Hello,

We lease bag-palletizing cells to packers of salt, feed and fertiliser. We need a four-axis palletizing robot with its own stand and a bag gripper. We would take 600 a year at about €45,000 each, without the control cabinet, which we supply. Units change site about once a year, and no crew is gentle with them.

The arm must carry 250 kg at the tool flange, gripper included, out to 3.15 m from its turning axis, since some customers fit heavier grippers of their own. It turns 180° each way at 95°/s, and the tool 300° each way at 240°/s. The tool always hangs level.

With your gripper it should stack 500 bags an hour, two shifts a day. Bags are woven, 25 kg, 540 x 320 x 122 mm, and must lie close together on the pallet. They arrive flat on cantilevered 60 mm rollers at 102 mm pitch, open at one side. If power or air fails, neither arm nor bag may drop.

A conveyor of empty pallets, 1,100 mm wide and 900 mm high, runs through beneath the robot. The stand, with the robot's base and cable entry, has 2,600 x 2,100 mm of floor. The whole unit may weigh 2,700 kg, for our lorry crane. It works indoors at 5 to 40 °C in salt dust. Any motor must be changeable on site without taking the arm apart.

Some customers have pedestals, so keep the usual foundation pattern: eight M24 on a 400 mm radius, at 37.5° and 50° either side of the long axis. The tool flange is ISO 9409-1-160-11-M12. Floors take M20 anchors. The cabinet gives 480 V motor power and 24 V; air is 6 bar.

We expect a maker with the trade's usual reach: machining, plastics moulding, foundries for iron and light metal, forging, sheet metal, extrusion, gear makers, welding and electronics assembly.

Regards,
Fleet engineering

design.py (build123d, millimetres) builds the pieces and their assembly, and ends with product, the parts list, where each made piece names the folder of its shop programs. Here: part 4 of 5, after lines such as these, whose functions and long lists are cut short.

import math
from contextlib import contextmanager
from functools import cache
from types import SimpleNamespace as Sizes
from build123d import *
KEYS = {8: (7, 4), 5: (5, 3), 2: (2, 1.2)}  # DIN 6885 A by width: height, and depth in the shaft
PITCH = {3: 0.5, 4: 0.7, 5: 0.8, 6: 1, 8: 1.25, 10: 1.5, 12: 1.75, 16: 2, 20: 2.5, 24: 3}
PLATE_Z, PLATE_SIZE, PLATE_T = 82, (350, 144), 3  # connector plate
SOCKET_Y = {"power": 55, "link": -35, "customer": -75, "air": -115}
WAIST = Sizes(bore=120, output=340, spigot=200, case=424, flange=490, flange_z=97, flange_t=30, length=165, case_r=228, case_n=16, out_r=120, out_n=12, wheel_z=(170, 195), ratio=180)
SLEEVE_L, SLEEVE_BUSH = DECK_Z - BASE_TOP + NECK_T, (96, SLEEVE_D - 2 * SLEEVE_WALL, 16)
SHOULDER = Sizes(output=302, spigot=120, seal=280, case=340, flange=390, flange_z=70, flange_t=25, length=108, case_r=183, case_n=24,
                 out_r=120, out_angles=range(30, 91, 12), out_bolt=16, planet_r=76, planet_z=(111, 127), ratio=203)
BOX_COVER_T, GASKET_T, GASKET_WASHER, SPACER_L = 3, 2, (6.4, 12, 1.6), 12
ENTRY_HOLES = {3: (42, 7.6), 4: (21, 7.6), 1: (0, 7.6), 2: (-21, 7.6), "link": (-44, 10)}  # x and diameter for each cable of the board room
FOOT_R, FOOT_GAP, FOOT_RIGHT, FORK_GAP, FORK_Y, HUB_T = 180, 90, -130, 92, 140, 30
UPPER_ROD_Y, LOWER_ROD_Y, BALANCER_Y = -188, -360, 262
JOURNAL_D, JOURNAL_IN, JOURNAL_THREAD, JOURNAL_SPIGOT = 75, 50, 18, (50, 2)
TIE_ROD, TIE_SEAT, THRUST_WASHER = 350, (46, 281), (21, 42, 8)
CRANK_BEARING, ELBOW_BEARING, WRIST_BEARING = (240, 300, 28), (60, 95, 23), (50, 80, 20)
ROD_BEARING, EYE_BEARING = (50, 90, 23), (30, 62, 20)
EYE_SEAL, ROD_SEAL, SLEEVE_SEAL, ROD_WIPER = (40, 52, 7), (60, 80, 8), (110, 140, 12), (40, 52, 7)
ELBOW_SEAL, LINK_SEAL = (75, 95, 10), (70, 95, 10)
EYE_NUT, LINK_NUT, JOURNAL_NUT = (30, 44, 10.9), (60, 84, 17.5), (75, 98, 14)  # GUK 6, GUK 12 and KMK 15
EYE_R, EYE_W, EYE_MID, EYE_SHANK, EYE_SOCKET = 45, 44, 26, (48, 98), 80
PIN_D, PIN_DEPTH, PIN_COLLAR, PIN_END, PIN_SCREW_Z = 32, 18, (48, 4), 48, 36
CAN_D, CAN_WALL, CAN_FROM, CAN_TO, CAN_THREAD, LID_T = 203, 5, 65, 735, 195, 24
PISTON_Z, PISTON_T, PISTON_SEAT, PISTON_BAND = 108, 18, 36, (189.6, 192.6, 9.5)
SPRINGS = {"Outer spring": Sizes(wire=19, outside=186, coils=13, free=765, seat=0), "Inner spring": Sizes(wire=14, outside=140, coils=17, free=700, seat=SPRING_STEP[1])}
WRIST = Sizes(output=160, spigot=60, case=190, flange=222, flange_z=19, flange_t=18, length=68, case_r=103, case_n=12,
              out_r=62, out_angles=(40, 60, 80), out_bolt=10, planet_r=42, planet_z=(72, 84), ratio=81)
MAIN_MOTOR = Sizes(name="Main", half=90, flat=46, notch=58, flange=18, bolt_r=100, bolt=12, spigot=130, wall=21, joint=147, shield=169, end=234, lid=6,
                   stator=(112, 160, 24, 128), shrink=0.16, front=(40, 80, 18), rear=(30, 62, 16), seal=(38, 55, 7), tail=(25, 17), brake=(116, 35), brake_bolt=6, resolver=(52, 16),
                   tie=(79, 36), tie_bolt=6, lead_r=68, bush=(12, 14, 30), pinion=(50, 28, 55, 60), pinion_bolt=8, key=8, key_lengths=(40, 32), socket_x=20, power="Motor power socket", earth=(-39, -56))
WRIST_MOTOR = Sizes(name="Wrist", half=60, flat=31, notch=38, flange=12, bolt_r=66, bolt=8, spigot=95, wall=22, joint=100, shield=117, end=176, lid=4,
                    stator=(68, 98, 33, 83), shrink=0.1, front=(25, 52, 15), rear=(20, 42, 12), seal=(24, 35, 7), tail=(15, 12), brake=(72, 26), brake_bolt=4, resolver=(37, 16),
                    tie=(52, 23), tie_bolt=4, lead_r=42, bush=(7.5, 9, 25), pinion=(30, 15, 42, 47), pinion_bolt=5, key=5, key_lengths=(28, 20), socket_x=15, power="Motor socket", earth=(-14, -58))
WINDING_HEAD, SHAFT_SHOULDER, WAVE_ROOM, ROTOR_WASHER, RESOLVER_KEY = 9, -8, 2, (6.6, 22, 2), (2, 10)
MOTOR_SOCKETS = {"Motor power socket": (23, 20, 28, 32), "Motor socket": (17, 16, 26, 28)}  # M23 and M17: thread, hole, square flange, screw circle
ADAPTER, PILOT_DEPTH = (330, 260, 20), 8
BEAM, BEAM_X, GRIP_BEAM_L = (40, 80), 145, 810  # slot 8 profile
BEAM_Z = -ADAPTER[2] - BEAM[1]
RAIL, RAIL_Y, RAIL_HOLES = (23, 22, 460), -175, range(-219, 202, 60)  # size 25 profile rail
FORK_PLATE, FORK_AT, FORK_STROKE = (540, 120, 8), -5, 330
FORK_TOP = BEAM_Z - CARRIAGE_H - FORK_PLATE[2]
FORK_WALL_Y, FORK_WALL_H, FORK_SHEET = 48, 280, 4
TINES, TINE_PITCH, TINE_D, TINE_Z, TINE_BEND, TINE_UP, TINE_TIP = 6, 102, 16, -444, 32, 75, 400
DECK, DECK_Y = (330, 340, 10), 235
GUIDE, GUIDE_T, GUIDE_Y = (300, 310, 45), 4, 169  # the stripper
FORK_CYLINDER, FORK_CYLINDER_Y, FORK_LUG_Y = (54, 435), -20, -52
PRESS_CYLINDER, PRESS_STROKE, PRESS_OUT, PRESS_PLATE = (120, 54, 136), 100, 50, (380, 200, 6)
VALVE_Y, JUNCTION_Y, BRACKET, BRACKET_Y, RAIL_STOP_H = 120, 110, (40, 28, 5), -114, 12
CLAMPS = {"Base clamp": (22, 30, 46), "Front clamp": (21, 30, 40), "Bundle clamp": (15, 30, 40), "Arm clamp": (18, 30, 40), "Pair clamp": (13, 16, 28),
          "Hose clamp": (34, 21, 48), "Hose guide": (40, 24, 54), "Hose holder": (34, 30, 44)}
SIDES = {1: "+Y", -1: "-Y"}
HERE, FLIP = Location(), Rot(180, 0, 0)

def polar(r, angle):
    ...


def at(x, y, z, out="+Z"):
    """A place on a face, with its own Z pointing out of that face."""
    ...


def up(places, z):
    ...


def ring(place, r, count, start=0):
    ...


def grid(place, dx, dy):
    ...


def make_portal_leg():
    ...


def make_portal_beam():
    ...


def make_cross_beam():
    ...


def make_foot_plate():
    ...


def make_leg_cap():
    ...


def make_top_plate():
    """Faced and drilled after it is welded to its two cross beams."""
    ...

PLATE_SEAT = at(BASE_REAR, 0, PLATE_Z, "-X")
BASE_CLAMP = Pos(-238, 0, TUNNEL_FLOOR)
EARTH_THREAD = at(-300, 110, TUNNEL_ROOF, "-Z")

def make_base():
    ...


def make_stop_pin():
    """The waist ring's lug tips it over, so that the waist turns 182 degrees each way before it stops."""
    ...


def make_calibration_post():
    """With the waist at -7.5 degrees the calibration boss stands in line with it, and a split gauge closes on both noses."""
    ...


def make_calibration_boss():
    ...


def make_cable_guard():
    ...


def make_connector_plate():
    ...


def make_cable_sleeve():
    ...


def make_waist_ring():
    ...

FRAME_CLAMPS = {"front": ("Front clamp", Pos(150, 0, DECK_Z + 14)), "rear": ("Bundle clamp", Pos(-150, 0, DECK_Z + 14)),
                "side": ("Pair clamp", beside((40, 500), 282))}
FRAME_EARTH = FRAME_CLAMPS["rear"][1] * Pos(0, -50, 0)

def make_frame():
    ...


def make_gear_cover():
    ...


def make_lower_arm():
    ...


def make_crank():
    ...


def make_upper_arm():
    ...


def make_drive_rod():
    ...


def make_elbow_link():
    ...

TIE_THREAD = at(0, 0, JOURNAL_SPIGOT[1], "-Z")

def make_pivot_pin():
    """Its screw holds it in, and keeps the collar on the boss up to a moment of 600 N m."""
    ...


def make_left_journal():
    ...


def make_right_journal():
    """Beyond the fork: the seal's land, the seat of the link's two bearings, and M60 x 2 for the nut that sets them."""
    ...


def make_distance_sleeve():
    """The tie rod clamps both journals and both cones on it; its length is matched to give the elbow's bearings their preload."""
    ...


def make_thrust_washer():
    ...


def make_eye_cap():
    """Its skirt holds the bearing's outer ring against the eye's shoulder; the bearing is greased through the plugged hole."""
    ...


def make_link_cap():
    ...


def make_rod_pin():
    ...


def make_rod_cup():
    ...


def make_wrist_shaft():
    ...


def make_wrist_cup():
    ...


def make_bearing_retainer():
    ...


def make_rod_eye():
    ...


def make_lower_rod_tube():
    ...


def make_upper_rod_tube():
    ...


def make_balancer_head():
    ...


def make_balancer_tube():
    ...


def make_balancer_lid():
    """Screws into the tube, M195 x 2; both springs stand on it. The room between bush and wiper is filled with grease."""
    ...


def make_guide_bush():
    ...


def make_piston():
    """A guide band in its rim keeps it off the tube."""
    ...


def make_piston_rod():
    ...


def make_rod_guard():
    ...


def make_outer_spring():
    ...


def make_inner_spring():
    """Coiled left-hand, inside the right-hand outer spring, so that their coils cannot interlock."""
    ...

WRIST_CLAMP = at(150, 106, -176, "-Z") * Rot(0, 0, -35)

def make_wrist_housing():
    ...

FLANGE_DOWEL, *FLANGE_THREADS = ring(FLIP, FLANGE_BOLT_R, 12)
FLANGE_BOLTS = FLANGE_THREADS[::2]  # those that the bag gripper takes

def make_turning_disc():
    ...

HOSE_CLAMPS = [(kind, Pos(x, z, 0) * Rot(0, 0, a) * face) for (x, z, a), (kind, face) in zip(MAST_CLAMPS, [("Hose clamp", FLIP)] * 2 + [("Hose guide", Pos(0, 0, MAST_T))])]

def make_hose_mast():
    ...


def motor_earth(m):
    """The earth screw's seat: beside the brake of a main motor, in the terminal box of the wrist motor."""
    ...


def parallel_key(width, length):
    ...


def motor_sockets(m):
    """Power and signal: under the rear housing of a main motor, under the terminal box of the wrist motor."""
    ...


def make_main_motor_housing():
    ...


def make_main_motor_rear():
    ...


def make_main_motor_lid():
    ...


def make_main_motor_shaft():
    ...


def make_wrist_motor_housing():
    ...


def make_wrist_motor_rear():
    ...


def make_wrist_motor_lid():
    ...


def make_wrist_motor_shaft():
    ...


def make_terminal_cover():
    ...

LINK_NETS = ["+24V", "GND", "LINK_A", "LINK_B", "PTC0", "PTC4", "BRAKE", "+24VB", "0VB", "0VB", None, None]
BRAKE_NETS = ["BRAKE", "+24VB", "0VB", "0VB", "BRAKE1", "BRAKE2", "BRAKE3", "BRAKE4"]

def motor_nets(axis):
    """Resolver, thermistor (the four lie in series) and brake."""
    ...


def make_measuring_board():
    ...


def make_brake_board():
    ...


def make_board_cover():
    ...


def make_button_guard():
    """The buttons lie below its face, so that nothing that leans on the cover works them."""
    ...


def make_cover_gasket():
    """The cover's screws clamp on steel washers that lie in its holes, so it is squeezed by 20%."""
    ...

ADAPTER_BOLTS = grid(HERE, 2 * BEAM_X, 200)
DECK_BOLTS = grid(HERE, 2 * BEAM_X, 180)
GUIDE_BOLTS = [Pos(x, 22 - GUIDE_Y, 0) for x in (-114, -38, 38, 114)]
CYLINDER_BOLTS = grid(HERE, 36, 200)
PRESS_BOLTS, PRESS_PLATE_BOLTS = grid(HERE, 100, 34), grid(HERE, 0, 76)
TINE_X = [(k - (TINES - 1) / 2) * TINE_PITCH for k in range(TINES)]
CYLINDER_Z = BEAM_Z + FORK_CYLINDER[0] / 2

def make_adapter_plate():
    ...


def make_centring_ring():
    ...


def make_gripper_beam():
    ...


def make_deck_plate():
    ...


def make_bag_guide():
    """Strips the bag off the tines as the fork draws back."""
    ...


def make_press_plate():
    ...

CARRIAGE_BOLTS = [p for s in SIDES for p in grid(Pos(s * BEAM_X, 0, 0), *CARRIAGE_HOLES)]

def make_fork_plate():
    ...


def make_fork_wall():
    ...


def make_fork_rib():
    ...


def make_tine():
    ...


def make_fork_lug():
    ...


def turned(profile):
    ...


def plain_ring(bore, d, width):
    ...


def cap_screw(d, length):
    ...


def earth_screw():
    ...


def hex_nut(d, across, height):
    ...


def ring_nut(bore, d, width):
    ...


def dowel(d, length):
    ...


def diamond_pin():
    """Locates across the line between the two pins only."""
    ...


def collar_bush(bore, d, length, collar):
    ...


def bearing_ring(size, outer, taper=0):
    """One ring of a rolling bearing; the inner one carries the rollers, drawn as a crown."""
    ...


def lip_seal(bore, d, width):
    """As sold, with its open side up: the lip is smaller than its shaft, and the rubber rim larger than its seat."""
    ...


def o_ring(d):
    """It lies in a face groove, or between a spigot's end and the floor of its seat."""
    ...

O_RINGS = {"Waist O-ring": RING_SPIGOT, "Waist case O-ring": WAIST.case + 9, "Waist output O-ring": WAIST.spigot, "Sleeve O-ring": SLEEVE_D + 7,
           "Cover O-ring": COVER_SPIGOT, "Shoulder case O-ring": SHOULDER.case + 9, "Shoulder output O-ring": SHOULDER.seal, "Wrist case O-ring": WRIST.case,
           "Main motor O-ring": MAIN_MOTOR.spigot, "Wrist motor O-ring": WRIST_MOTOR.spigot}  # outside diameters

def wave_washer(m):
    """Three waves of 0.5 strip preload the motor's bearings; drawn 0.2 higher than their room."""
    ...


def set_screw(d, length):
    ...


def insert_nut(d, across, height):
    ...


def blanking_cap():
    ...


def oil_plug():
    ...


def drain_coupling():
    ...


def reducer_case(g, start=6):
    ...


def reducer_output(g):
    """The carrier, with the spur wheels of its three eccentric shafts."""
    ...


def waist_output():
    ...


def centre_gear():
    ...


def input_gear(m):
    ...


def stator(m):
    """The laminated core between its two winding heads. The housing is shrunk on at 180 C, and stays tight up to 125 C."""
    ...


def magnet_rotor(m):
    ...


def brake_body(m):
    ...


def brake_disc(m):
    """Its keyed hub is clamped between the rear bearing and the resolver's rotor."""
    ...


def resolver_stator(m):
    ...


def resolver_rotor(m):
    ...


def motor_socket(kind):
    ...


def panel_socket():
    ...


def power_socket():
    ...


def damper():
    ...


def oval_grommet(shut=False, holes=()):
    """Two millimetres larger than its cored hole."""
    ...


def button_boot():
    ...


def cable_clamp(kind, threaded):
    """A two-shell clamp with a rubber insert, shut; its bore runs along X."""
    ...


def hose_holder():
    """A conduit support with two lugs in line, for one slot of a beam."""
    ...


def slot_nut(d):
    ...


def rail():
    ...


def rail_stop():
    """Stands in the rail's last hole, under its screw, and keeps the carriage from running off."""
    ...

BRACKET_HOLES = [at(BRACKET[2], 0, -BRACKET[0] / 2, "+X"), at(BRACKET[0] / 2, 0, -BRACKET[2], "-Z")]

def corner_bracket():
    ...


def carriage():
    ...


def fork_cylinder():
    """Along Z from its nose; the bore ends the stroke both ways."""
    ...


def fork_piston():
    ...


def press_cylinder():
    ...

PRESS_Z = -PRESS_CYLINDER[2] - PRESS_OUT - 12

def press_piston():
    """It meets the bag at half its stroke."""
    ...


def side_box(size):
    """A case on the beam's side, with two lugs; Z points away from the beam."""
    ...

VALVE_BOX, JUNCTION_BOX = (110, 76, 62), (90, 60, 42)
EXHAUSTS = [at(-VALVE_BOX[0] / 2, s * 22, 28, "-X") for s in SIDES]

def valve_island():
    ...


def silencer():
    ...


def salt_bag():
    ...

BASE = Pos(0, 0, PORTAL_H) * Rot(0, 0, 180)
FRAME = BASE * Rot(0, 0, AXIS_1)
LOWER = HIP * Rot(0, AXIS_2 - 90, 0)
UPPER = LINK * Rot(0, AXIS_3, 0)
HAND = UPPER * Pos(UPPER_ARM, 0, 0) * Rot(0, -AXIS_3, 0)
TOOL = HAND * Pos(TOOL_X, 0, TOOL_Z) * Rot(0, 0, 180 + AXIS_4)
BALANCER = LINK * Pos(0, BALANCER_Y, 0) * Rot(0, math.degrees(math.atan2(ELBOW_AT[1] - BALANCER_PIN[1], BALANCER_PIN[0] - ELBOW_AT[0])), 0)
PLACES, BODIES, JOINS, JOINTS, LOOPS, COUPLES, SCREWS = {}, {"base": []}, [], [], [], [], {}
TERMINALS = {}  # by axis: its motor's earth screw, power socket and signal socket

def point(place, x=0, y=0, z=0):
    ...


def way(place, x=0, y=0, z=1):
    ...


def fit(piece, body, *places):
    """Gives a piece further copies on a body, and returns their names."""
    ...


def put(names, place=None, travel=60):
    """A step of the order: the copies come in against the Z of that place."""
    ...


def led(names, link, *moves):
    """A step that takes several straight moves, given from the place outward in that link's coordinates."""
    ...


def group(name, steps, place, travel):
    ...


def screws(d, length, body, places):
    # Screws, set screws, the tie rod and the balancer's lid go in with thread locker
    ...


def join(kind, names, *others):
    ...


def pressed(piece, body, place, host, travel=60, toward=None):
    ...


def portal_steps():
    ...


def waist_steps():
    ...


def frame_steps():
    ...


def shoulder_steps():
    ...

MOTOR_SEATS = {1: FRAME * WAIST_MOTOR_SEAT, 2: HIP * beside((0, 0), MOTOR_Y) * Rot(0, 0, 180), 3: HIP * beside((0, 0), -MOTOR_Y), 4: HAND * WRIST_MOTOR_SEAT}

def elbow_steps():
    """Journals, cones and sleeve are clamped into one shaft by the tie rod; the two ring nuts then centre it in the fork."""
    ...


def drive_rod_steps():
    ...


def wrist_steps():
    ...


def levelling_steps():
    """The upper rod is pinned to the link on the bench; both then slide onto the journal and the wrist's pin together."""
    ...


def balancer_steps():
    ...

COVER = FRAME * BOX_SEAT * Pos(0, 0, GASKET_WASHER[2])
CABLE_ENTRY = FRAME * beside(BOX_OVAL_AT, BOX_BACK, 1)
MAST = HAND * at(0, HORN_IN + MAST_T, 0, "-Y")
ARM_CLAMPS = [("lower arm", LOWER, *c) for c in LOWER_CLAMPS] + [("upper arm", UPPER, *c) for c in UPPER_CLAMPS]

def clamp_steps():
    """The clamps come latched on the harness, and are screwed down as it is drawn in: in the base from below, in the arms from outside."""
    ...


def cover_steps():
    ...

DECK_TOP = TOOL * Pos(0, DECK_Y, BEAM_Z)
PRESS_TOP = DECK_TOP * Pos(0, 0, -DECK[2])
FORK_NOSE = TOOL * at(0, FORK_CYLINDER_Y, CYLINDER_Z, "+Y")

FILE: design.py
VALVES = TOOL * at(BEAM_X + BEAM[0] / 2, VALVE_Y, BEAM_Z + 60, "+X")
JUNCTION = TOOL * at(-BEAM_X - BEAM[0] / 2, JUNCTION_Y, BEAM_Z + 20, "-X")
HOSE_HOLDER = JUNCTION * Pos(-JUNCTION_BOX[0] / 2 - 150, 0, 0)


def gripper_steps():
    along, top = TOOL * at(0, 0, 0, "-Y"), TOOL * Pos(0, FORK_AT, FORK_TOP)
    rails = [TOOL * Pos(s * BEAM_X, RAIL_Y, BEAM_Z) for s in SIDES]
    rail_bolts = [r * at(0, y, 0, "-Z") for y in RAIL_HOLES for r in rails]
    valve_bolts, junction_bolts = grid(VALVES, VALVE_BOX[0] + 24, 0), grid(JUNCTION, JUNCTION_BOX[0] + 24, 0) + grid(HOSE_HOLDER, CLAMPS["Hose holder"][2], 0)
    nuts = fit("Slot nut M8", "tool", *[TOOL * p for p in up(ADAPTER_BOLTS, -ADAPTER[2])], *[DECK_TOP * p * FLIP for p in DECK_BOLTS])
    nuts += fit("Slot nut M6", "tool", *rail_bolts, *[p * Rot(0, 0, 90) for p in valve_bolts + junction_bolts])
    brackets = [TOOL * Pos(s * (BEAM_X - BEAM[0] / 2), BRACKET_Y, -ADAPTER[2]) * Rot(0, 0, 90 + 90 * s) for s in SIDES]
    nuts += fit("Slot nut M6", "tool", *[b * BRACKET_HOLES[0] * Pos(0, 0, -BRACKET[2]) * Rot(0, 0, 90) for b in brackets])
    deck = [put(fit("Deck plate", "tool", DECK_TOP)), put(fit("Fork cylinder", "tool", FORK_NOSE) + fit("Fork piston", "fork", FORK_NOSE), HERE, 20),
            screws(6, 20, "tool", [PRESS_TOP * p * FLIP for p in CYLINDER_BOLTS]),
            put(fit("Bag guide", "tool", PRESS_TOP), FLIP, 20), screws(6, 12, "tool", [PRESS_TOP * p * at(0, 0, -GUIDE_T, "-Z") for p in GUIDE_BOLTS])]
    press = [put(fit("Press cylinder", "tool", PRESS_TOP) + fit("Press piston", "press plate", PRESS_TOP)), put(fit("Press plate", "press plate", PRESS_TOP * Pos(0, 0, PRESS_Z)), FLIP, 20),
             screws(6, 10, "press plate", [PRESS_TOP * p for p in up(PRESS_PLATE_BOLTS, PRESS_Z + 4)])]
    plate = fit("Fork plate", "fork", top)
    wall = join("weld", fit("Fork wall", "fork", TOOL * at(0, FORK_WALL_Y + FORK_SHEET, FORK_TOP, "-Y")), *plate)  # the fork is TIG-welded
    ribs = join("weld", fit("Fork rib", "fork", *[TOOL * at(x - FORK_SHEET / 2, FORK_WALL_Y, FORK_TOP, "+X") for x in TINE_X]), *plate, *wall)
    tines = join("weld", fit("Tine", "fork", *[TOOL * Pos(x, FORK_WALL_Y - TINE_D / 2, TINE_Z) for x in TINE_X]), *wall)
    JOINS.extend([tine, rib, "weld"] for tine, rib in zip(tines, ribs))
    lug = join("weld", fit("Fork lug", "fork", TOOL * at(0, FORK_LUG_Y + FORK_PLATE[2], CYLINDER_Z, "-Y")), *plate)
    fork = [put(plate), put(wall, FLIP, 20), put(ribs, FLIP, 20), put(tines, FLIP, 100), put(lug, HERE, 20)]
    guideways = fit("Rail", "tool", *rails) + fit("Carriage", "fork", *[TOOL * Pos(s * BEAM_X, FORK_AT, BEAM_Z) for s in SIDES])
    frame = [put(fit("Gripper beam", "tool", *[TOOL * at(s * BEAM_X, 0, BEAM_Z + BEAM[1] / 2, "-Y") for s in SIDES])), put(nuts, along, GRIP_BEAM_L),
             *group("deck", deck, FLIP, 80), screws(8, 20, "tool", [PRESS_TOP * p * FLIP for p in DECK_BOLTS]),
             *group("press", press, FLIP, 330), screws(6, 20, "tool", [DECK_TOP * p for p in PRESS_BOLTS]),
             put(guideways, FLIP, 20), screws(6, 25, "tool", up(rail_bolts[2:-4], RAIL[1] - 8)),
             put(fit("Rail stop", "tool", *up(rail_bolts[:2], RAIL[1])), FLIP, 20), screws(6, 45, "tool", up(rail_bolts[:2], RAIL[1] + RAIL_STOP_H)),
             screws(6, 25, "tool", up(rail_bolts[-4:], RAIL[1] - 8)) | {"aside": {c: [170 * v for v in way(along)] for c in guideways[2:]}},
             *group("fork", fork, along, 450), screws(6, 16, "fork", [top * p * FLIP for p in CARRIAGE_BOLTS]),
             put(fit("Piston nut", "fork", TOOL * at(0, FORK_LUG_Y, CYLINDER_Z, "-Y")), along, 30),
             put(fit("Valve island", "tool", VALVES), VALVES, 20), screws(6, 16, "tool", up(valve_bolts, 5)), put(fit("Silencer", "tool", *[VALVES * p for p in EXHAUSTS]), along, 20),
             put(fit("Junction box", "tool", JUNCTION) + fit("Hose holder", "tool", HOSE_HOLDER), JUNCTION, 20), screws(6, 16, "tool", up(junction_bolts, 5))]
    JOINTS.append({"name": "fork", "type": "slide", "on": "tool", "moves": "fork", "at": point(FORK_NOSE), "axis": way(along), "range": [0, FORK_STROKE]})
    JOINTS.append({"name": "press", "type": "slide", "on": "tool", "moves": "press plate", "at": point(PRESS_TOP), "axis": [0, 0, 1], "range": [0, PRESS_OUT]})
    return [pressed("Flange dowel", "tool", TOOL * FLANGE_DOWEL * Pos(0, 0, -15), "Turning disc-1"),
            *group("adapter", [put(fit("Adapter plate", "tool", TOOL)), put(fit("Centring ring", "tool", TOOL * Pos(0, 0, -PILOT_DEPTH)), HERE, 20)], FLIP, 30),
            screws(12, 40, "tool", [TOOL * p for p in up(FLANGE_BOLTS, ADAPTER[2])]), *group("gripper", frame, FLIP, 120),
            *[led(screws(8, 30, "tool", [TOOL * p])["put"], TOOL, (0, 0, 32), (0, p.position.Y, 0) if min(p.position.X, p.position.Y) > 0 else (p.position.X, 0, 0)) for p in ADAPTER_BOLTS],
            *[step for b in brackets for step in (put(fit("Corner bracket", "tool", b), along, 40), *[screws(6, 16, "tool", [b * hole]) for hole in BRACKET_HOLES])],
            put(fit("Salt bag", "tool", TOOL * Pos(62, DECK_Y, TINE_Z + TINE_D / 2)), TOOL * at(0, 0, 0, "+X"), 600)]


# ================================================================ wiring
# The cabinet holds the supply, a fuse for each rail, the four servo drives and the stop circuit; its emergency stop opens two
# contactors in series ahead of the drives and drops the brake output. Its cables end at the base's sockets:
#   U, V, W, PE   480 V from the drives, power socket to each stator. Axes 1 to 3 (4 mm2): 20 A at rated torque, which the drives' overload
#                 trip watches, and 53 A for a moment at peak; axis 4 (1.5 mm2): 5 A, 15 A at peak
#   PE            to an earth screw in each motor; the power socket's two earth terminals go to the base and to the frame
#   +24V, GND     0.3 A, link socket to the measuring board; it reads the resolvers and answers on LINK_A and LINK_B
#   PTC0, PTC4    the four winding thermistors in series, to the cabinet's trip input
#   BRAKE, 0VB    24 V 3.2 A from the brake contactor, through the brake board's diodes to the four brakes
#   +24VB         24 V for the release buttons, which work only while the enable button is held
#   +24VG, 0VG    1 A, with the field bus, from the customer socket to the gripper's I/O module: four valve coils, four end switches
#   air           6 bar, from the base's union through the I/O module's union to the valve island
# Through the waist go only fine-stranded single cores, thin pairs and the hose, loose in two braids: they bear 440 degrees of twist a metre.
PHASES = [("U", "brown"), ("V", "black"), ("W", "grey"), ("PE", "green-yellow")]
COLOURS = ["white", "brown", "green", "yellow", "grey", "pink", "blue", "red", "black", "violet"]  # DIN 47100
JACKETS = {1: "white", 2: "white", 3: "white", 4: "black"}
LEAD_COLOURS = ["red-white", "black-white", "red", "black", "yellow", "blue", "white", "white", "brown", "grey"]  # resolver, thermistor, brake


def end(copy, by, place, **more):
    return {"on": copy, "by": by, "at": point(place), "out": way(place), "row": way(place, 1, 0, 0), **more}


def lug(copy, seat, angle):
    """A ring lug under an earth screw; its wire leaves at that angle."""
    return {"on": copy, "by": "ring M6", "at": point(seat), "out": way(seat, *polar(1, angle), 0), "row": way(seat)}


def held(copy, kind, place):
    return {"by": copy, "at": point(place, z=CLAMPS[kind][1]), "along": way(place, 1, 0, 0), "after": "@gripper" if kind == "Hose holder" else copy}


def breakout(link, place, along):
    return {"at": point(link, *place), "along": way(link, *along)}


def via(link, *points):
    return [point(link, *p) for p in points]


def entry(name):
    """The way out of the board room, through that cable's hole in the membrane."""
    return via(CABLE_ENTRY, *[(ENTRY_HOLES[name][0], 0, z) for z in (-10, 4.5, 20)])


def cable(kind, start, finish, nets, amps):
    cores = [[net, str(k + 1), str(k + 1), colour, amps(net)] for k, (net, colour) in enumerate(nets)]
    return {"kind": kind, "from": start, "to": finish, "cores": cores}


def hose(d, start, finish):
    return {"kind": f"blue PU hose {d}x{d - 2}", "d": d, "from": start, "to": finish}


def pair(start, finish, nets, first, amps=0.05, kind="2x0.14 screened twisted pair"):
    """Two cores in one jacket, on neighbouring pins."""
    return {"kind": kind + " robot cable", "from": start, "to": finish, "cores": [[net, str(k), str(k), colour, amps] for k, (net, colour) in enumerate(zip(nets, COLOURS), first)]}


def phases(axis, start, finish, first=0):
    size, amps = (1.5, 5) if axis == 4 else (4, 20)
    return [[net + str(axis) * (net != "PE"), f"{start}.{first + k}", f"{finish}.{k}", f"{size} mm2 PTFE flex 600 V {colour}", amps * (net != "PE")] for k, (net, colour) in enumerate(PHASES, 1)]


def motor_of(axis):
    """Its sizes, and the name of a copy of one of its pieces."""
    m, k = (WRIST_MOTOR, 1) if axis == 4 else (MAIN_MOTOR, axis)
    return m, lambda piece: f"{m.name} motor {piece}-{k}"


def motor_plug(axis, signal):
    kind, place = motor_sockets(motor_of(axis)[0])[signal]
    return end(TERMINALS[axis][1 + signal], f"M{MOTOR_SOCKETS[kind][0]} {12 if signal else 4}", MOTOR_SEATS[axis] * place * Pos(0, 0, 14), keyed="numbered sleeve")


def signal_cable(axis):
    return cable(f"{JACKETS[axis]} 10x0.25 screened twisted pair robot cable", f"board {axis}", f"signal {axis}", zip(motor_nets(axis), COLOURS), lambda net: 0.9 if "B" in net else 0.02)


def motor_leads(axis):
    """Stator, resolver and brake come with their leads. These are drawn out through the sockets' holes, crimped to the contacts, and pushed back as the sockets go on."""
    (m, copy), seat, (earth, *sockets), small = motor_of(axis), MOTOR_SEATS[axis], TERMINALS[axis], axis == 4
    power, signal = (seat * p * at(0, 0, -10, "-Z") for _, p in motor_sockets(m))
    level, r = m.shield + m.brake[1] + m.resolver[1] - 4, m.lead_r
    radial = lambda angle, d, z: seat * Rot(0, 0, angle) * at(d / 2, 0, z, "+X")
    phase_length, earth_length, *lengths = (165, 45, 190, 100, 68) if small else (165, 90, 205, 95, 95)
    down = via(seat, (0.8 * r, -0.45 * r, level), (r, 0, m.shield + 16), (r, 0, m.joint))
    units = [("stator", seat * Pos(r - 1, 0, m.stator[3] + WINDING_HEAD) * Rot(0, 0, 90), 1, [*via(seat, (0, -0.7 * r, level + 8)), *down], slice(6, 8), "2x0.08"),
             ("resolver", radial(-170, m.resolver[0], level - 3), 0, [], slice(0, 6), "6x0.08"),
             ("brake", radial(-120 if small else -165, m.brake[0], m.shield + m.brake[1] - 4), -1, [], slice(8, 10), "2x0.14")]
    pins = list(zip(range(1, 11), motor_nets(axis), LEAD_COLOURS))
    leads = [{"name": f"Motor {axis} {unit} leads", "after": earth,
              "ends": {"signal": end(sockets[1], "ferrule", signal * Pos(0, -3 * row, 0), pitch=2), unit: end(copy(unit), "lead", place)},
              "runs": [["signal", length, *points, unit]],
              "cables": [{"kind": f"{size} PTFE 600 V cable", "from": "signal", "to": unit,
                          "cores": [[net, str(pin), str(pin), colour, 0.9 if unit == "brake" else 0.02] for pin, net, colour in pins[part]]}]}
             for (unit, place, row, points, part, size), length in zip(units, lengths)]
    contacts = ring(power, 4 if small else 5.5, 4, 45)
    *windings, bond = phases(axis, "power", "stator")
    leads[0]["ends"]["power"] = end(sockets[0], "ferrule", power, pins={str(k): point(p) for k, p in enumerate(contacts[:3], 1)})
    leads[0]["runs"] += [["power", phase_length, *via(seat, *[(m.socket_x, -0.75 * m.half, level + 8)] * small), *down, "stator"]]
    leads[0]["wires"] = windings
    return [*leads, {"name": f"Motor {axis} earth lead", "after": earth, "runs": [["power", earth_length, "earth"]], "wires": [["PE", "power.4", "earth.1", bond[3]]],
                     "ends": {"power": end(sockets[0], "ferrule", contacts[3]), "earth": lug(earth, seat * motor_earth(m), 0 if small else -22)}}]


def earth_terminal(side):
    """The power socket has one at each end."""
    return end("Power socket-1", "ferrule", BASE * PLATE_SEAT * at(SOCKET_Y["power"] + 41 * side, 0, PLATE_T - 9, "+X" if side > 0 else "-X"), after="@connector plate")

def arm_harness():
    inside = lambda name, copy, by, **more: end(copy, by, BASE * PLATE_SEAT * at(SOCKET_Y[name], 0, PLATE_T - 14, "-Z"), after="@connector plate", **more)  # plugged from under the base
    inlet = lambda z: JUNCTION * at(-JUNCTION_BOX[0] / 2, z, 26, "-X")
    ends = {"power": inside("power", "Power socket-1", "heavy-duty 16", amps=40, mm2=10), "link": inside("link", "Signal socket-1", "M23 12", keyed="coding N"),
            "customer": inside("customer", "Signal socket-2", "M23 12", keyed="coding Y"), "air": inside("air", "Air union-1", "fitting"),
            "bond": earth_terminal(-1), "frame earth": lug("Earth screw-2", FRAME * FRAME_EARTH, 180),
            "board link": {"board": "Measuring board-1", "ref": "J5"}, "gripper": end("Junction box-1", "M12 5", inlet(12), after="@gripper"),
            "gripper air": end("Junction box-1", "fitting", inlet(-12), after="@gripper")}
    for axis in MOTOR_SEATS:
        ends[f"power {axis}"] = motor_plug(axis, False)
        if axis > 1:
            ends |= {f"signal {axis}": motor_plug(axis, True), f"board {axis}": {"board": "Measuring board-1", "ref": f"J{axis}", "keyed": "numbered sleeve and staggered length"}}
    holds = {"base": held("Base clamp-1", "Base clamp", BASE * BASE_CLAMP), **{name: held(f"{kind}-1", kind, FRAME * place) for name, (kind, place) in FRAME_CLAMPS.items()},
             **{f"arm {k}": held(f"Arm clamp-{k}", "Arm clamp", link * place) for k, (_, link, place, _) in enumerate(ARM_CLAMPS, 1)},
             "wrist": held("Pair clamp-2", "Pair clamp", HAND * WRIST_CLAMP), **{f"mast {k}": held(f"Hose clamp-{k}", kind, MAST * place) for k, (kind, place) in enumerate(HOSE_CLAMPS[:2], 1)},
             "motor 2": breakout(FRAME, (250, 445, 520), (1, 1.4, 0.5)), "motor 3": breakout(FRAME, (295, -420, 528), (0, -1, 0.2)),
             "hose start": breakout(UPPER, (1185, -6, 66), (1, -0.3, 0.1)), "hose end": held("Hose holder-1", "Hose holder", HOSE_HOLDER)}
    rise = lambda s: [*via(BASE, (-115, 0, 75)), *via(FRAME, (s * 16, 0, 200), (s * 22, 0, 400), (s * 60, 0, 490))]
    conduit, tied, braided, white, black = (lambda *run, c=c: {"via": list(run), "cover": c} for c in ("conduit 25", "ties", "braid", "white sleeve", "sleeve"))
    runs = [*[[name, length, "base"] for name, length in zip(SOCKET_Y, (180, 170, 185, 262))], ["bond", 260, "base"],
            braided("base", 825, *rise(-1), "rear"), braided("base", 865, *rise(1), "front"), ["rear", 90, "frame earth"],
            white("rear", 455, *via(FRAME, (-270, 10, 530), (-360, 90, 620), (-340, 170, 676)), "power 1"),
            white("rear", 355, *via(FRAME, (-225, -50, 512), (-195, -110, 516)), *entry("link")[::-1], "board link"),
            white("rear", 640, *via(FRAME, (-240, 70, 505), (-245, 230, 500), (-170, 300, 496)), "side"),
            ["board 2", 915, *entry(2), *via(FRAME, (-215, -60, 545), (-260, 60, 530), (-260, 230, 512), (-170, 304, 506)), "side"],
            white("side", 265, *via(FRAME, (170, 345, 500)), "motor 2"), white("front", 490, *via(FRAME, (250, -50, 505), (290, -180, 520), (292, -300, 525)), "motor 3"),
            *[[f"board {axis}", 415, *entry(axis), *via(FRAME, (-20, -85, 512), (70, -30, 509)), "front"] for axis in (3, 4)],
            *[white(f"motor {axis}", 200, f"power {axis}") for axis in (2, 3)], *[[f"motor {axis}", 210, f"signal {axis}"] for axis in (2, 3)],
            black("front", 785, *via(FRAME, (270, 0, 560), (330, 0, 720)), *via(LOWER, (120, 0, -50)), "arm 1"), black("arm 1", 525, "arm 2"),
            black("arm 2", 860, *via(LOWER, (1100, 5, -40)), *via(UPPER, (160, 15, 30), (215, 25, 160)), "arm 3"), black("arm 3", 735, "arm 4"),
            black("arm 4", 650, *via(UPPER, (1190, 33, 50), (1290, 30, 72), (1350, 30, 82)), *via(HAND, (90, 35, -20), (55, 45, -130)), "wrist"),
            black("wrist", 340, *(to_motor := via(HAND, (235, 160, -190), (300, 175, -140), (280, 120, -92))), "power 4"), ["wrist", 340, *to_motor, "signal 4"],
            tied("arm 4", 122, "hose start"), conduit("hose start", 780, *via(UPPER, (1290, -20, 92)), *via(HAND, (130, -45, 80), (228, -80, 174), (291, -90, 312)), "mast 1"),
            conduit("mast 1", 236, *via(HAND, (348, -101, 662)), "mast 2"),
            # The loop on the mast pays out through the guide as axis 4 winds the conduit round the wrist.
            conduit("mast 2", 2480, *via(HAND, (560, -101, 650), (667, -101, 608), (757, -115, 650), (736, -135, 765), (618, -140, 843), (522, -152, 822)),
                    *via(MAST * HOSE_CLAMPS[2][1], *[(x, 0, CLAMPS["Hose guide"][1]) for x in (20, -20)]),
                    *via(HAND, (495, -149, 580), (575, -120, 230), (675, -60, -118), (690, 0, -280)), *via(TOOL, (-215, -340, -125), (-195, -170, -95)), "hose end"),
            black("hose end", 115, "gripper"), ["hose end", 160, "gripper air"]]
    wires = [wire for axis in MOTOR_SEATS for wire in phases(axis, "power", f"power {axis}", 4 * (axis - 1))] + [["PE", "bond.PE2", "frame earth.1", "4 mm2 PTFE flex 600 V green-yellow"]]
    wires += [[net, f"link.{k}", f"board link.{k}", f"0.5 mm2 PTFE flex 600 V {colour}", {"BRAKE": 3.2, "+24VB": 1, "0VB": 1.6}[net]]
              for k, (net, colour) in enumerate(zip(LINK_NETS, COLOURS), 1) if net in BRAKE_NETS]
    cables = [*map(signal_cable, (2, 3, 4)), *[pair("link", "board link", LINK_NETS[k - 1:k + 1], k, amps) for k, amps in ((1, 0.3), (3, 0.05), (5, 0.05))],
              pair("customer", "gripper", ("+24VG", "0VG"), 2, 1, "2x0.34"), pair("customer", "gripper", ("BUS_H", "BUS_L"), 4), hose(10, "air", "gripper air")]
    return {"name": "Arm", "after": "Hose mast-1", "ends": ends, "holds": holds, "runs": runs, "wires": wires, "cables": cables}


def gripper_lines():
    """Each hose and cable between two units of the gripper."""
    port = lambda x, y: end("Valve island-1", "fitting", VALVES * Pos(x, y, VALVE_BOX[2]))
    outlet = lambda by, y, z: end("Junction box-1", by, JUNCTION * at(JUNCTION_BOX[0] / 2, y, z, "+X"), keyed="numbered sleeve")
    fork = lambda by, y, s=1: end("Fork cylinder-1", by, TOOL * at(s * FORK_CYLINDER[0] / 2, y, CYLINDER_Z + 8, "+X" if s > 0 else "-X"))
    press = lambda by, z, s=1: end("Press cylinder-1", by, PRESS_TOP * at(s * PRESS_CYLINDER[0] / 2, 0, z, "+X" if s > 0 else "-X"))
    lines = {"Air feed": (outlet("fitting", -16, 30), port(38, 22), 715, [(-185, 235, -20), (-90, 262, 10), (170, 225, 25), (290, 170, 25)]),
             "Fork air, opening": (port(14, 22), fork("fitting", 395), 565, [(310, 170, 10), (290, 300, 15), (145, 385, -5)]),
             "Fork air, closing": (port(-38, 22), fork("fitting", 8), 545, [(290, 100, 25), (230, 160, 40), (140, 175, -8), (95, 110, -58), (80, 30, -62)]),
             "Press air, down": (port(14, -18), press("fitting", -14), 625, [(350, 140, -55), (420, 185, -85), (330, 232, -118)]),
             "Press air, up": (port(-14, -18), press("fitting", -122), 455, [(295, 120, -90), (275, 195, -170)]),
             "Valve cable": (outlet("M12 8", -16, 11), end("Valve island-1", "M12 8", VALVES * at(VALVE_BOX[0] / 2, 14, 36, "+X")), 565, [(-178, 270, -30), (-110, 320, -10), (130, 310, -10)]),
             "Fork switch cable": (outlet("M8 4", 14, 11), fork("lead", 380, -1), 365, [(-180, 280, -70), (-160, 350, -12), (-100, 378, -25)]),
             "Press switch cable": (outlet("M8 4", 14, 30), press("lead", -50, -1), 205, [(-190, 228, -125), (-140, 236, -158)])}
    signals = {"Valve cable": ("OPEN_FORK", "SHUT_FORK", "LOWER_PRESS", "RAISE_PRESS", "AIR_OK"), "Fork switch cable": ("FORK_SHUT", "FORK_OPEN"), "Press switch cable": ("PRESS_UP", "NO_BAG")}
    pins = lambda first, second, *more: ("+24VG", second, "0VG", first, *more)  # the pin order of IEC 60947-5-2
    cores = lambda name: cable(f"{2 + len(signals[name])}x0.25 sensor cable", "a", "b", zip(pins(*signals[name]), ("brown", "white", "blue", "black", "grey", "pink", "violet")),
                               lambda net: 0.3) | {"d": 5.5 if name == "Valve cable" else 4.5}
    return [{"name": name, "ends": {"a": a, "b": b}, "runs": [["a", length, *via(TOOL, *points), "b"]],
             "cables": [cores(name) if name in signals else hose(8, "a", "b")]} for name, (a, b, length, points) in lines.items()]


def earth_strap():
    return {"name": "Earth strap", "after": "Hose mast-1", "ends": {"socket": earth_terminal(1), "base": lug("Earth screw-1", BASE * EARTH_THREAD, 180)},
            "runs": [["socket", 200, *via(BASE, (-440, 136, 92), (-380, 125, 105)), "base"]], "wires": [["PE", "socket.PE", "base.1", "4 mm2 green-yellow"]]}


def harnesses():
    waist = {"name": "Axis 1 signals", "after": "Hose mast-1", "cables": [signal_cable(1)],
             "ends": {"board 1": {"board": "Measuring board-1", "ref": "J1", "keyed": "numbered sleeve and staggered length"}, "signal 1": motor_plug(1, True)},
             "runs": [["board 1", 720, *entry(1), *via(FRAME, (-200, -75, 552), (-320, 20, 560), (-375, 125, 630), (-335, 195, 674)), "signal 1"]]}
    brakes = {"name": "Board link", "after": "Brake board-1", "ends": {"a": {"board": "Measuring board-1", "ref": "J6"}, "b": {"board": "Brake board-1", "ref": "J1"}},
              "runs": [{"via": ["a", 125, *via(COVER, (66, 0, -58)), "b"], "cover": "ties"}],
              "wires": [[net, f"a.{k}", f"b.{k}", f"AWG20 {colour}", 3.2 if net == "BRAKE" else 1.6] for k, (net, colour) in enumerate(zip(BRAKE_NETS, COLOURS), 1)]}
    return [*(leads for axis in MOTOR_SEATS for leads in motor_leads(axis)), brakes, waist, earth_strap(), arm_harness(), *gripper_lines()]


if __name__ == "__main__":
    ORDER = [*portal_steps(), *waist_steps(), *frame_steps(), *shoulder_steps(), *elbow_steps(), *drive_rod_steps(), *wrist_steps(), *levelling_steps(),
             *balancer_steps(), *clamp_steps(), *gripper_steps(), *cover_steps()]

    def copies(name, piece):
        return [place * piece for place in PLACES[name]]

    assembly = Compound(children=[
        *copies("Foot plate", make_foot_plate()),  # Foot plate
        *copies("Portal leg", make_portal_leg()),  # Portal leg
        *copies("Leg cap", make_leg_cap()),  # Leg cap
        *copies("Portal beam", make_portal_beam()),  # Portal beam
        *copies("Cross beam", make_cross_beam()),  # Cross beam
        *copies("Top plate", make_top_plate()),  # Top plate
        *copies("Waist reducer output", waist_output()),  # Waist reducer output
        *copies("Waist reducer case", reducer_case(WAIST, 18)),  # Waist reducer case
        *copies("Waist centre gear", centre_gear()),  # Waist centre gear
        *copies("Waist ring", make_waist_ring()),  # Waist ring
        *copies("Calibration boss", make_calibration_boss()),  # Calibration boss
        *copies("Waist case O-ring", o_ring(O_RINGS["Waist case O-ring"])),  # Waist case O-ring
        *copies("Waist O-ring", o_ring(O_RINGS["Waist O-ring"])),  # Waist O-ring
        *copies("Frame", make_frame()),  # Frame
        *copies("Base", make_base()),  # Base
        *copies("Calibration post", make_calibration_post()),  # Calibration post
        *copies("Stop pin", make_stop_pin()),  # Stop pin
        *copies("Earth screw", earth_screw()),  # Earth screw
        *copies("Waist output O-ring", o_ring(O_RINGS["Waist output O-ring"])),  # Waist output O-ring
        *copies("Base clamp", cable_clamp("Base clamp", True)),  # Base clamp
        *copies("Sleeve O-ring", o_ring(O_RINGS["Sleeve O-ring"])),  # Sleeve O-ring
        *copies("Oil plug", oil_plug()),  # Oil plug
        *copies("Cable sleeve", make_cable_sleeve()),  # Cable sleeve
        *copies("Base dowel", dowel(16, 50)),  # Base dowel
        *copies("Diamond pin", diamond_pin()),  # Diamond pin
        *copies("Sleeve bush", collar_bush(*SLEEVE_BUSH, 6)),  # Sleeve bush
        *copies("Sleeve seal", lip_seal(*SLEEVE_SEAL)),  # Sleeve seal
        *copies("Damper", damper()),  # Damper
        *copies("Oval plug", oval_grommet(shut=True)),  # Oval plug
        *copies("Oval grommet", oval_grommet()),  # Oval grommet
        *copies("Front clamp", cable_clamp("Front clamp", False)),  # Front clamp
        *copies("Bundle clamp", cable_clamp("Bundle clamp", False)),  # Bundle clamp
        *copies("Pair clamp", cable_clamp("Pair clamp", False)),  # Pair clamp
        *copies("Main motor housing", make_main_motor_housing()),  # Main motor housing
        *copies("Main motor shaft", make_main_motor_shaft()),  # Main motor shaft
        *copies("Main motor rear", make_main_motor_rear()),  # Main motor rear
        *copies("Main motor front bearing inner", bearing_ring(MAIN_MOTOR.front, False)),  # Main motor front bearing inner
        *copies("Main motor front bearing outer", bearing_ring(MAIN_MOTOR.front, True)),  # Main motor front bearing outer
        *copies("Main motor rear bearing inner", bearing_ring(MAIN_MOTOR.rear, False)),  # Main motor rear bearing inner
        *copies("Main motor rear bearing outer", bearing_ring(MAIN_MOTOR.rear, True)),  # Main motor rear bearing outer
        *copies("Main motor brake", brake_body(MAIN_MOTOR)),  # Main motor brake
        *copies("Main motor brake disc", brake_disc(MAIN_MOTOR)),  # Main motor brake disc
        *copies("Main motor resolver", resolver_stator(MAIN_MOTOR)),  # Main motor resolver
        *copies("Main motor resolver rotor", resolver_rotor(MAIN_MOTOR)),  # Main motor resolver rotor
        *copies("Waist input gear", input_gear(MAIN_MOTOR)),  # Waist input gear
        *copies("Main motor magnets", magnet_rotor(MAIN_MOTOR)),  # Main motor magnets
        *copies("Main motor key", parallel_key(MAIN_MOTOR.key, MAIN_MOTOR.key_lengths[0])),  # Main motor key
        *copies("Main motor brake key", parallel_key(MAIN_MOTOR.key, MAIN_MOTOR.key_lengths[1])),  # Main motor brake key
        *copies("Resolver key", parallel_key(*RESOLVER_KEY)),  # Resolver key
        *copies("Main motor lead bush", collar_bush(*MAIN_MOTOR.bush, 2)),  # Main motor lead bush
        *copies("Main motor stator", stator(MAIN_MOTOR)),  # Main motor stator
        *copies("Main motor seal", lip_seal(*MAIN_MOTOR.seal)),  # Main motor seal
        *copies("Main motor wave washer", wave_washer(MAIN_MOTOR)),  # Main motor wave washer
        *copies("Rotor washer", plain_ring(*ROTOR_WASHER)),  # Rotor washer
        *copies("Motor socket", motor_socket("Motor socket")),  # Motor socket
        *copies("Motor power socket", motor_socket("Motor power socket")),  # Motor power socket
        *copies("Main motor lid", make_main_motor_lid()),  # Main motor lid
        *copies("Main motor O-ring", o_ring(O_RINGS["Main motor O-ring"])),  # Main motor O-ring
        *copies("Lower arm", make_lower_arm()),  # Lower arm
        *copies("Arm clamp", cable_clamp("Arm clamp", True)),  # Arm clamp
        *copies("Crank bearing inner", bearing_ring(CRANK_BEARING, False)),  # Crank bearing inner
        *copies("Crank bearing outer", bearing_ring(CRANK_BEARING, True)),  # Crank bearing outer
        *copies("Crank", make_crank()),  # Crank
        *copies("Shoulder reducer output", reducer_output(SHOULDER)),  # Shoulder reducer output
        *copies("Shoulder reducer case", reducer_case(SHOULDER)),  # Shoulder reducer case
        *copies("Shoulder output O-ring", o_ring(O_RINGS["Shoulder output O-ring"])),  # Shoulder output O-ring
        *copies("Shoulder case O-ring", o_ring(O_RINGS["Shoulder case O-ring"])),  # Shoulder case O-ring
        *copies("Cover O-ring", o_ring(O_RINGS["Cover O-ring"])),  # Cover O-ring
        *copies("Gear cover", make_gear_cover()),  # Gear cover
        *copies("Drain coupling", drain_coupling()),  # Drain coupling
        *copies("Shoulder input gear", input_gear(MAIN_MOTOR)),  # Shoulder input gear
        *copies("Upper arm", make_upper_arm()),  # Upper arm
        *copies("Elbow bearing inner", bearing_ring(ELBOW_BEARING, False, 0.1)),  # Elbow bearing inner
        *copies("Elbow bearing outer", bearing_ring(ELBOW_BEARING, True, 0.1)),  # Elbow bearing outer
        *copies("Left journal", make_left_journal()),  # Left journal
        *copies("Right journal", make_right_journal()),  # Right journal
        *copies("Distance sleeve", make_distance_sleeve()),  # Distance sleeve
        *copies("Elbow seal", lip_seal(*ELBOW_SEAL)),  # Elbow seal
        *copies("Journal nut", ring_nut(*JOURNAL_NUT)),  # Journal nut
        *copies("Tie rod", turned([(0, -TIE_ROD), (20, -TIE_ROD), (20, 0), (0, 0)])),  # Tie rod
        *copies("Drive rod", make_drive_rod()),  # Drive rod
        *copies("Bearing retainer", make_bearing_retainer()),  # Bearing retainer
        *copies("Rod bearing inner", bearing_ring(ROD_BEARING, False)),  # Rod bearing inner
        *copies("Rod bearing outer", bearing_ring(ROD_BEARING, True)),  # Rod bearing outer
        *copies("Rod seal", lip_seal(*ROD_SEAL)),  # Rod seal
        *copies("Rod pin", make_rod_pin()),  # Rod pin
        *copies("Rod cup", make_rod_cup()),  # Rod cup
        *copies("Blanking cap", blanking_cap()),  # Blanking cap
        *copies("Wrist reducer output", reducer_output(WRIST)),  # Wrist reducer output
        *copies("Wrist reducer case", reducer_case(WRIST)),  # Wrist reducer case
        *copies("Wrist housing", make_wrist_housing()),  # Wrist housing
        *copies("Pivot pin", make_pivot_pin()),  # Pivot pin
        *copies("Wrist case O-ring", o_ring(O_RINGS["Wrist case O-ring"])),  # Wrist case O-ring
        *copies("Turning disc", make_turning_disc()),  # Turning disc
        *copies("Wrist motor housing", make_wrist_motor_housing()),  # Wrist motor housing
        *copies("Wrist motor shaft", make_wrist_motor_shaft()),  # Wrist motor shaft
        *copies("Wrist motor rear", make_wrist_motor_rear()),  # Wrist motor rear
        *copies("Wrist motor front bearing inner", bearing_ring(WRIST_MOTOR.front, False)),  # Wrist motor front bearing inner
        *copies("Wrist motor front bearing outer", bearing_ring(WRIST_MOTOR.front, True)),  # Wrist motor front bearing outer
        *copies("Wrist motor rear bearing inner", bearing_ring(WRIST_MOTOR.rear, False)),  # Wrist motor rear bearing inner
        *copies("Wrist motor rear bearing outer", bearing_ring(WRIST_MOTOR.rear, True)),  # Wrist motor rear bearing outer
        *copies("Wrist motor brake", brake_body(WRIST_MOTOR)),  # Wrist motor brake
        *copies("Wrist motor brake disc", brake_disc(WRIST_MOTOR)),  # Wrist motor brake disc
        *copies("Wrist motor resolver", resolver_stator(WRIST_MOTOR)),  # Wrist motor resolver
        *copies("Wrist motor resolver rotor", resolver_rotor(WRIST_MOTOR)),  # Wrist motor resolver rotor
        *copies("Wrist input gear", input_gear(WRIST_MOTOR)),  # Wrist input gear
        *copies("Wrist motor magnets", magnet_rotor(WRIST_MOTOR)),  # Wrist motor magnets
        *copies("Wrist motor key", parallel_key(WRIST_MOTOR.key, WRIST_MOTOR.key_lengths[0])),  # Wrist motor key
        *copies("Wrist motor brake key", parallel_key(WRIST_MOTOR.key, WRIST_MOTOR.key_lengths[1])),  # Wrist motor brake key
        *copies("Wrist motor lead bush", collar_bush(*WRIST_MOTOR.bush, 2)),  # Wrist motor lead bush
        *copies("Terminal cover", make_terminal_cover()),  # Terminal cover
        *copies("Wrist motor stator", stator(WRIST_MOTOR)),  # Wrist motor stator
        *copies("Wrist motor seal", lip_seal(*WRIST_MOTOR.seal)),  # Wrist motor seal
        *copies("Wrist motor wave washer", wave_washer(WRIST_MOTOR)),  # Wrist motor wave washer
        *copies("Wrist motor lid", make_wrist_motor_lid()),  # Wrist motor lid
        *copies("Wrist motor O-ring", o_ring(O_RINGS["Wrist motor O-ring"])),  # Wrist motor O-ring
        *copies("Wrist bearing inner", bearing_ring(WRIST_BEARING, False, 0.1)),  # Wrist bearing inner
        *copies("Wrist bearing outer", bearing_ring(WRIST_BEARING, True, 0.1)),  # Wrist bearing outer
        *copies("Wrist shim", plain_ring(17, 49, 2)),  # Wrist shim
        *copies("Wrist shaft", make_wrist_shaft()),  # Wrist shaft
        *copies("Wrist cup", make_wrist_cup()),  # Wrist cup
        *copies("Upper rod tube", make_upper_rod_tube()),  # Upper rod tube
        *copies("Rod eye", make_rod_eye()),  # Rod eye
        *copies("Eye bearing inner", bearing_ring(EYE_BEARING, False)),  # Eye bearing inner
        *copies("Eye bearing outer", bearing_ring(EYE_BEARING, True)),  # Eye bearing outer
        *copies("Eye seal", lip_seal(*EYE_SEAL)),  # Eye seal
        *copies("Eye nut", ring_nut(*EYE_NUT)),  # Eye nut
        *copies("Eye cap", make_eye_cap()),  # Eye cap
        *copies("Set screw M6x6", set_screw(6, 6)),  # Set screw M6x6
        *copies("Lower rod tube", make_lower_rod_tube()),  # Lower rod tube
        *copies("Elbow link", make_elbow_link()),  # Elbow link
        *copies("Link seal", lip_seal(*LINK_SEAL)),  # Link seal
        *copies("Link nut", ring_nut(*LINK_NUT)),  # Link nut
        *copies("Thrust washer", make_thrust_washer()),  # Thrust washer
        *copies("Tie rod nut", insert_nut(20, 30, 18)),  # Tie rod nut
        *copies("Link cap", make_link_cap()),  # Link cap
        *copies("Balancer head", make_balancer_head()),  # Balancer head
        *copies("Piston rod", make_piston_rod()),  # Piston rod
        *copies("Balancer lid", make_balancer_lid()),  # Balancer lid
        *copies("Balancer tube", make_balancer_tube()),  # Balancer tube
        *copies("Guide bush", make_guide_bush()),  # Guide bush
        *copies("Rod wiper", lip_seal(*ROD_WIPER)),  # Rod wiper
        *copies("Rod guard", make_rod_guard()),  # Rod guard
        *copies("Set screw M8x16", set_screw(8, 16)),  # Set screw M8x16
        *copies("Set screw M12x12", set_screw(12, 12)),  # Set screw M12x12
        *copies("Outer spring", make_outer_spring()),  # Outer spring
        *copies("Inner spring", make_inner_spring()),  # Inner spring
        *copies("Piston", make_piston()),  # Piston
        *copies("Piston band", plain_ring(*PISTON_BAND)),  # Piston band
        *copies("Slot nut M8", slot_nut(8)),  # Slot nut M8
        *copies("Slot nut M6", slot_nut(6)),  # Slot nut M6
        *copies("Deck plate", make_deck_plate()),  # Deck plate
        *copies("Fork cylinder", fork_cylinder()),  # Fork cylinder
        *copies("Fork piston", fork_piston()),  # Fork piston
        *copies("Bag guide", make_bag_guide()),  # Bag guide
        *copies("Press cylinder", press_cylinder()),  # Press cylinder
        *copies("Press piston", press_piston()),  # Press piston
        *copies("Press plate", make_press_plate()),  # Press plate
        *copies("Fork plate", make_fork_plate()),  # Fork plate
        *copies("Fork wall", make_fork_wall()),  # Fork wall
        *copies("Fork rib", make_fork_rib()),  # Fork rib
        *copies("Tine", make_tine()),  # Tine
        *copies("Fork lug", make_fork_lug()),  # Fork lug
        *copies("Rail", rail()),  # Rail
        *copies("Carriage", carriage()),  # Carriage
        *copies("Rail stop", rail_stop()),  # Rail stop
        *copies("Corner bracket", corner_bracket()),  # Corner bracket
        *copies("Gripper beam", make_gripper_beam()),  # Gripper beam
        *copies("Piston nut", insert_nut(12, 18, 10.8)),  # Piston nut
        *copies("Valve island", valve_island()),  # Valve island
        *copies("Silencer", silencer()),  # Silencer
        *copies("Junction box", side_box(JUNCTION_BOX)),  # Junction box
        *copies("Hose holder", hose_holder()),  # Hose holder
        *copies("Flange dowel", dowel(12, 30)),  # Flange dowel
        *copies("Adapter plate", make_adapter_plate()),  # Adapter plate
        *copies("Centring ring", make_centring_ring()),  # Centring ring
        *copies("Salt bag", salt_bag()),  # Salt bag
        *copies("Board cover", make_board_cover()),  # Board cover
        *copies("Button boot", button_boot()),  # Button boot
        *copies("Button guard", make_button_guard()),  # Button guard
        *copies("Board spacer", hex_nut(3, 5.5, SPACER_L)),  # Board spacer
        *copies("Measuring board", make_measuring_board()),  # Measuring board
        *copies("Brake board", make_brake_board()),  # Brake board
        *copies("Hose mast", make_hose_mast()),  # Hose mast
        *copies("Hose clamp", cable_clamp("Hose clamp", True)),  # Hose clamp
        *copies("Hose guide", cable_clamp("Hose guide", True)),  # Hose guide
        *copies("Connector plate", make_connector_plate()),  # Connector plate
        *copies("Power socket", power_socket()),  # Power socket
        *copies("Signal socket", panel_socket()),  # Signal socket
        *copies("Air union", panel_socket()),  # Air union
        *copies("Socket nut", hex_nut(20, 26, 6)),  # Socket nut
        *copies("Cover gasket", make_cover_gasket()),  # Cover gasket
        *copies("Gasket washer", plain_ring(*GASKET_WASHER)),  # Gasket washer
        *copies("Cable entry", oval_grommet(True, ENTRY_HOLES.values())),  # Cable entry
        *copies("Cable guard", make_cable_guard()),  # Cable guard
        *copies("Screw M3x6", cap_screw(3, 6)),  # Screw M3x6
        *copies("Screw M3x8", cap_screw(3, 8)),  # Screw M3x8
        *copies("Screw M3x16", cap_screw(3, 16)),  # Screw M3x16
        *copies("Screw M4x8", cap_screw(4, 8)),  # Screw M4x8
        *copies("Screw M4x35", cap_screw(4, 35)),  # Screw M4x35
        *copies("Screw M4x90", cap_screw(4, 90)),  # Screw M4x90
        *copies("Screw M5x16", cap_screw(5, 16)),  # Screw M5x16
        *copies("Screw M6x10", cap_screw(6, 10)),  # Screw M6x10
        *copies("Screw M6x12", cap_screw(6, 12)),  # Screw M6x12
        *copies("Screw M6x16", cap_screw(6, 16)),  # Screw M6x16
        *copies("Screw M6x20", cap_screw(6, 20)),  # Screw M6x20
        *copies("Screw M6x25", cap_screw(6, 25)),  # Screw M6x25
        *copies("Screw M6x35", cap_screw(6, 35)),  # Screw M6x35
        *copies("Screw M6x45", cap_screw(6, 45)),  # Screw M6x45
        *copies("Screw M6x50", cap_screw(6, 50)),  # Screw M6x50
        *copies("Screw M6x55", cap_screw(6, 55)),  # Screw M6x55
        *copies("Screw M6x60", cap_screw(6, 60)),  # Screw M6x60
        *copies("Screw M6x65", cap_screw(6, 65)),  # Screw M6x65
        *copies("Screw M6x110", cap_screw(6, 110)),  # Screw M6x110
        *copies("Screw M8x20", cap_screw(8, 20)),  # Screw M8x20
        *copies("Screw M8x25", cap_screw(8, 25)),  # Screw M8x25
        *copies("Screw M8x30", cap_screw(8, 30)),  # Screw M8x30
        *copies("Screw M8x35", cap_screw(8, 35)),  # Screw M8x35
        *copies("Screw M10x30", cap_screw(10, 30)),  # Screw M10x30
        *copies("Screw M10x35", cap_screw(10, 35)),  # Screw M10x35
        *copies("Screw M12x35", cap_screw(12, 35)),  # Screw M12x35
        *copies("Screw M12x40", cap_screw(12, 40)),  # Screw M12x40
        *copies("Screw M12x45", cap_screw(12, 45)),  # Screw M12x45
        *copies("Screw M12x50", cap_screw(12, 50)),  # Screw M12x50
        *copies("Screw M12x70", cap_screw(12, 70)),  # Screw M12x70
        *copies("Screw M16x45", cap_screw(16, 45)),  # Screw M16x45
        *copies("Screw M16x60", cap_screw(16, 60)),  # Screw M16x60
        *copies("Screw M16x130", cap_screw(16, 130)),  # Screw M16x130
        *copies("Screw M20x50", cap_screw(20, 50)),  # Screw M20x50
        *copies("Screw M24x110", cap_screw(24, 110)),  # Screw M24x110
    ])

    WHITE, GREY, BLACK, STEEL, ZINC, INOX, ALU = "#d2d0c6 paint", "#9aa3ad paint", "black paint", "steel", "zinc steel", "stainless steel", "aluminium"
    IRON, S235, S355, ALLOY, V2A, AL6061 = "ductile iron", "mild steel S235", "structural steel S355", "alloy steel 42CrMo4", "stainless steel 304", "aluminium 6061-T6"

    def made(material, finish, *names, **more):
        return {n: {"folder": n.lower().replace(" ", "_"), "material": material, "finish": finish, **more} for n in names}

    def bought(name, what, finish, grams=None, material="steel", threads=(), **more):
        return {name: {"bought": what, "finish": finish, "material": material, **({"grams": grams} if grams else {}), **({"threads": threads} if threads else {}), **more}}

    def thread(d, length, places=(HERE,), pitch=None, male=False):
        return [{"male": male, "d": d, "pitch": pitch or PITCH[d], "from": point(p), "to": point(p, z=-length)} for p in places]

    def rings(name, what, grams):
        return bought(name + " inner", what, STEEL, 0.55 * grams) | bought(name + " outer", what, STEEL, 0.45 * grams)

    def key(name, width, length):
        return bought(name, f"parallel key DIN 6885 A {width} x {KEYS[width][0]} x {length}", STEEL)

    def seal(name, size, material="rubber NBR"):
        return bought(name, "radial shaft seal {} x {} x {}".format(*size), "black rubber", material=material)

    def motor_parts(m, kit, brake, resolver, front, rear, grams):
        n = m.name + " motor"
        return {**made("aluminium A356", WHITE, n + " housing", n + " rear"), **made("aluminium 5052-H32", WHITE, n + " lid"), **made(ALLOY, STEEL, n + " shaft"),
                **bought(n + " stator", kit, "copper", grams[0]), **bought(n + " magnets", kit, "blackened steel", grams[1]),
                **bought(n + " brake", brake, ZINC, grams[2]), **bought(n + " brake disc", brake, "blackened steel", grams[2] / 10),
                **bought(n + " resolver", resolver, STEEL, grams[3]), **bought(n + " resolver rotor", resolver, "copper", grams[3] / 5),
                **rings(n + " front bearing", front, grams[4]), **rings(n + " rear bearing", rear, grams[5]),
                **seal(n + " seal", m.seal, "rubber FKM"),
                **key(n + " key", m.key, m.key_lengths[0]), **key(n + " brake key", m.key, m.key_lengths[1]),
                **bought(n + " lead bush", "insulating collar bush {} x {} x {}".format(*m.bush), "white plastic", material="PA66"),
                **bought(n + " wave washer", f"wave spring washer for a {m.rear[1]} bearing", "blackened steel", material="spring steel", flexible=True)}

    WAIST_GEAR = "hollow-shaft cycloidal reducer 4900 N m, with centre gear and input gear, ratio 180"
    SHOULDER_GEAR = "cycloidal reducer 7000 N m, with input gear, ratio 203"
    WRIST_GEAR = "cycloidal reducer 784 N m, with input gear, ratio 81"
    FORK_AIR, PRESS_AIR = "air cylinder 40 x 330, 6 bar, with adjustable end cushions, throttles and end switches", "guided air cylinder 32 x 100, 6 bar, with end switches"
    PAINTED_OVER = {(10, 35), (12, 35), (12, 40), (6, 110), (4, 90), (6, 40), (3, 8)}
    # The gears' flanges hold by friction (0.15) under class 12.9 screws, in N m: waist 28000, shoulder 42000, wrist 4100.
    CLASS_12_9 = {(16, 60), (12, 50), (16, 130), (12, 45), (10, 30), (8, 30), (12, 70)}
    GUIDEWAY = "linear guideway size 25, rail 460 long"
    BALANCER_AXIS = BALANCER * at(0, 0, 0, "+X")

    PIECES = {
        **made(S235, GREY, "Foot plate", "Portal leg", "Leg cap", "Portal beam", "Cross beam", "Top plate"),
        **made(IRON, WHITE, "Base", "Waist ring", "Frame", "Gear cover", "Lower arm", "Crank", "Upper arm", "Drive rod", "Elbow link", "Wrist housing"),

        **made("cast steel", WHITE, "Rod eye", "Balancer head"),
        **made(S355, WHITE, "Lower rod tube", "Upper rod tube"),
        **made(S355, WHITE, "Balancer tube", threads=thread(CAN_THREAD, LID_T + 2, [Pos(0, 0, CAN_TO)], 2)),
        **made(S355, BLACK, "Balancer lid", threads=thread(CAN_THREAD, LID_T, [Pos(0, 0, LID_T)], 2, True)),
        **made(S355, STEEL, "Piston", "Cable sleeve", "Distance sleeve"),
        **made(S355, "blackened steel", "Thrust washer", "Centring ring"),
        **made(S355, "chrome", "Piston rod"),
        **made(S235, WHITE, "Cable guard", "Connector plate", "Board cover"),
        **made(S355, BLACK, "Hose mast"),
        **made(ALLOY, STEEL, "Pivot pin", "Right journal"),
        **made(ALLOY, WHITE, "Left journal", threads=thread(20, 40, [TIE_THREAD]) + thread(30, 13, [Pos(0, 0, BALANCER_Y - EYE_MID + PIN_END)], 1.5, True)
               + thread(JOURNAL_D, 20, [Pos(0, 0, FORK_Y + JOURNAL_THREAD)], 2, True)),
        **made("steel C45", ZINC, "Stop pin"),
        **made("steel C45", WHITE, "Calibration post", "Calibration boss"),
        **made(ALLOY, WHITE, "Rod pin", "Rod cup", "Wrist shaft", "Wrist cup"),
        **made("steel C45", "blackened steel", "Turning disc", "Bearing retainer"),
        **made(AL6061, WHITE, "Eye cap", "Link cap", "Rod guard"),
        **made(AL6061, ALU, "Adapter plate", "Deck plate"),
        **made("aluminium 6063-T6", ALU, "Gripper beam"),
        **made("aluminium 5052-H32", WHITE, "Terminal cover", "Button guard"),
        **made(V2A, INOX, "Fork plate", "Fork wall", "Fork rib", "Tine", "Fork lug", "Bag guide", "Press plate"),
        **made("phosphor bronze", "bronze", "Guide bush"),
        **made("spring steel", "blackened steel", *SPRINGS),
        **made("rubber NBR", "black rubber", "Cover gasket"),
        **made("FR4", "green plastic", "Measuring board", "Brake board"),
        **motor_parts(MAIN_MOTOR, "frameless AC servo motor 480 V 10 kW, 40 N m at 20 A, peak 105 N m, with thermistor", "spring-applied holding brake 24 V 0.9 A, 60 N m", "resolver size 21, with flange",
                      "ball bearing 6208-2RS", "ball bearing 6206-2RS", (8300, 5500, 2300, 350, 370, 200)),
        **motor_parts(WRIST_MOTOR, "frameless AC servo motor 480 V 2 kW, 8 N m, 5 A, with thermistor", "spring-applied holding brake 24 V 0.5 A, 10 N m", "resolver size 15, with flange",
                      "ball bearing 6205-2RS", "ball bearing 6004-2RS", (1600, 1000, 650, 130, 130, 70)),
        **bought("Waist reducer output", WAIST_GEAR, WHITE, 62000, threads=thread(16, 34, ring(FLIP, WAIST.out_r, WAIST.out_n))),
        **bought("Waist reducer case", WAIST_GEAR, WHITE, 52000), **bought("Waist centre gear", WAIST_GEAR, STEEL, 14000), **bought("Waist input gear", WAIST_GEAR, STEEL, 560),
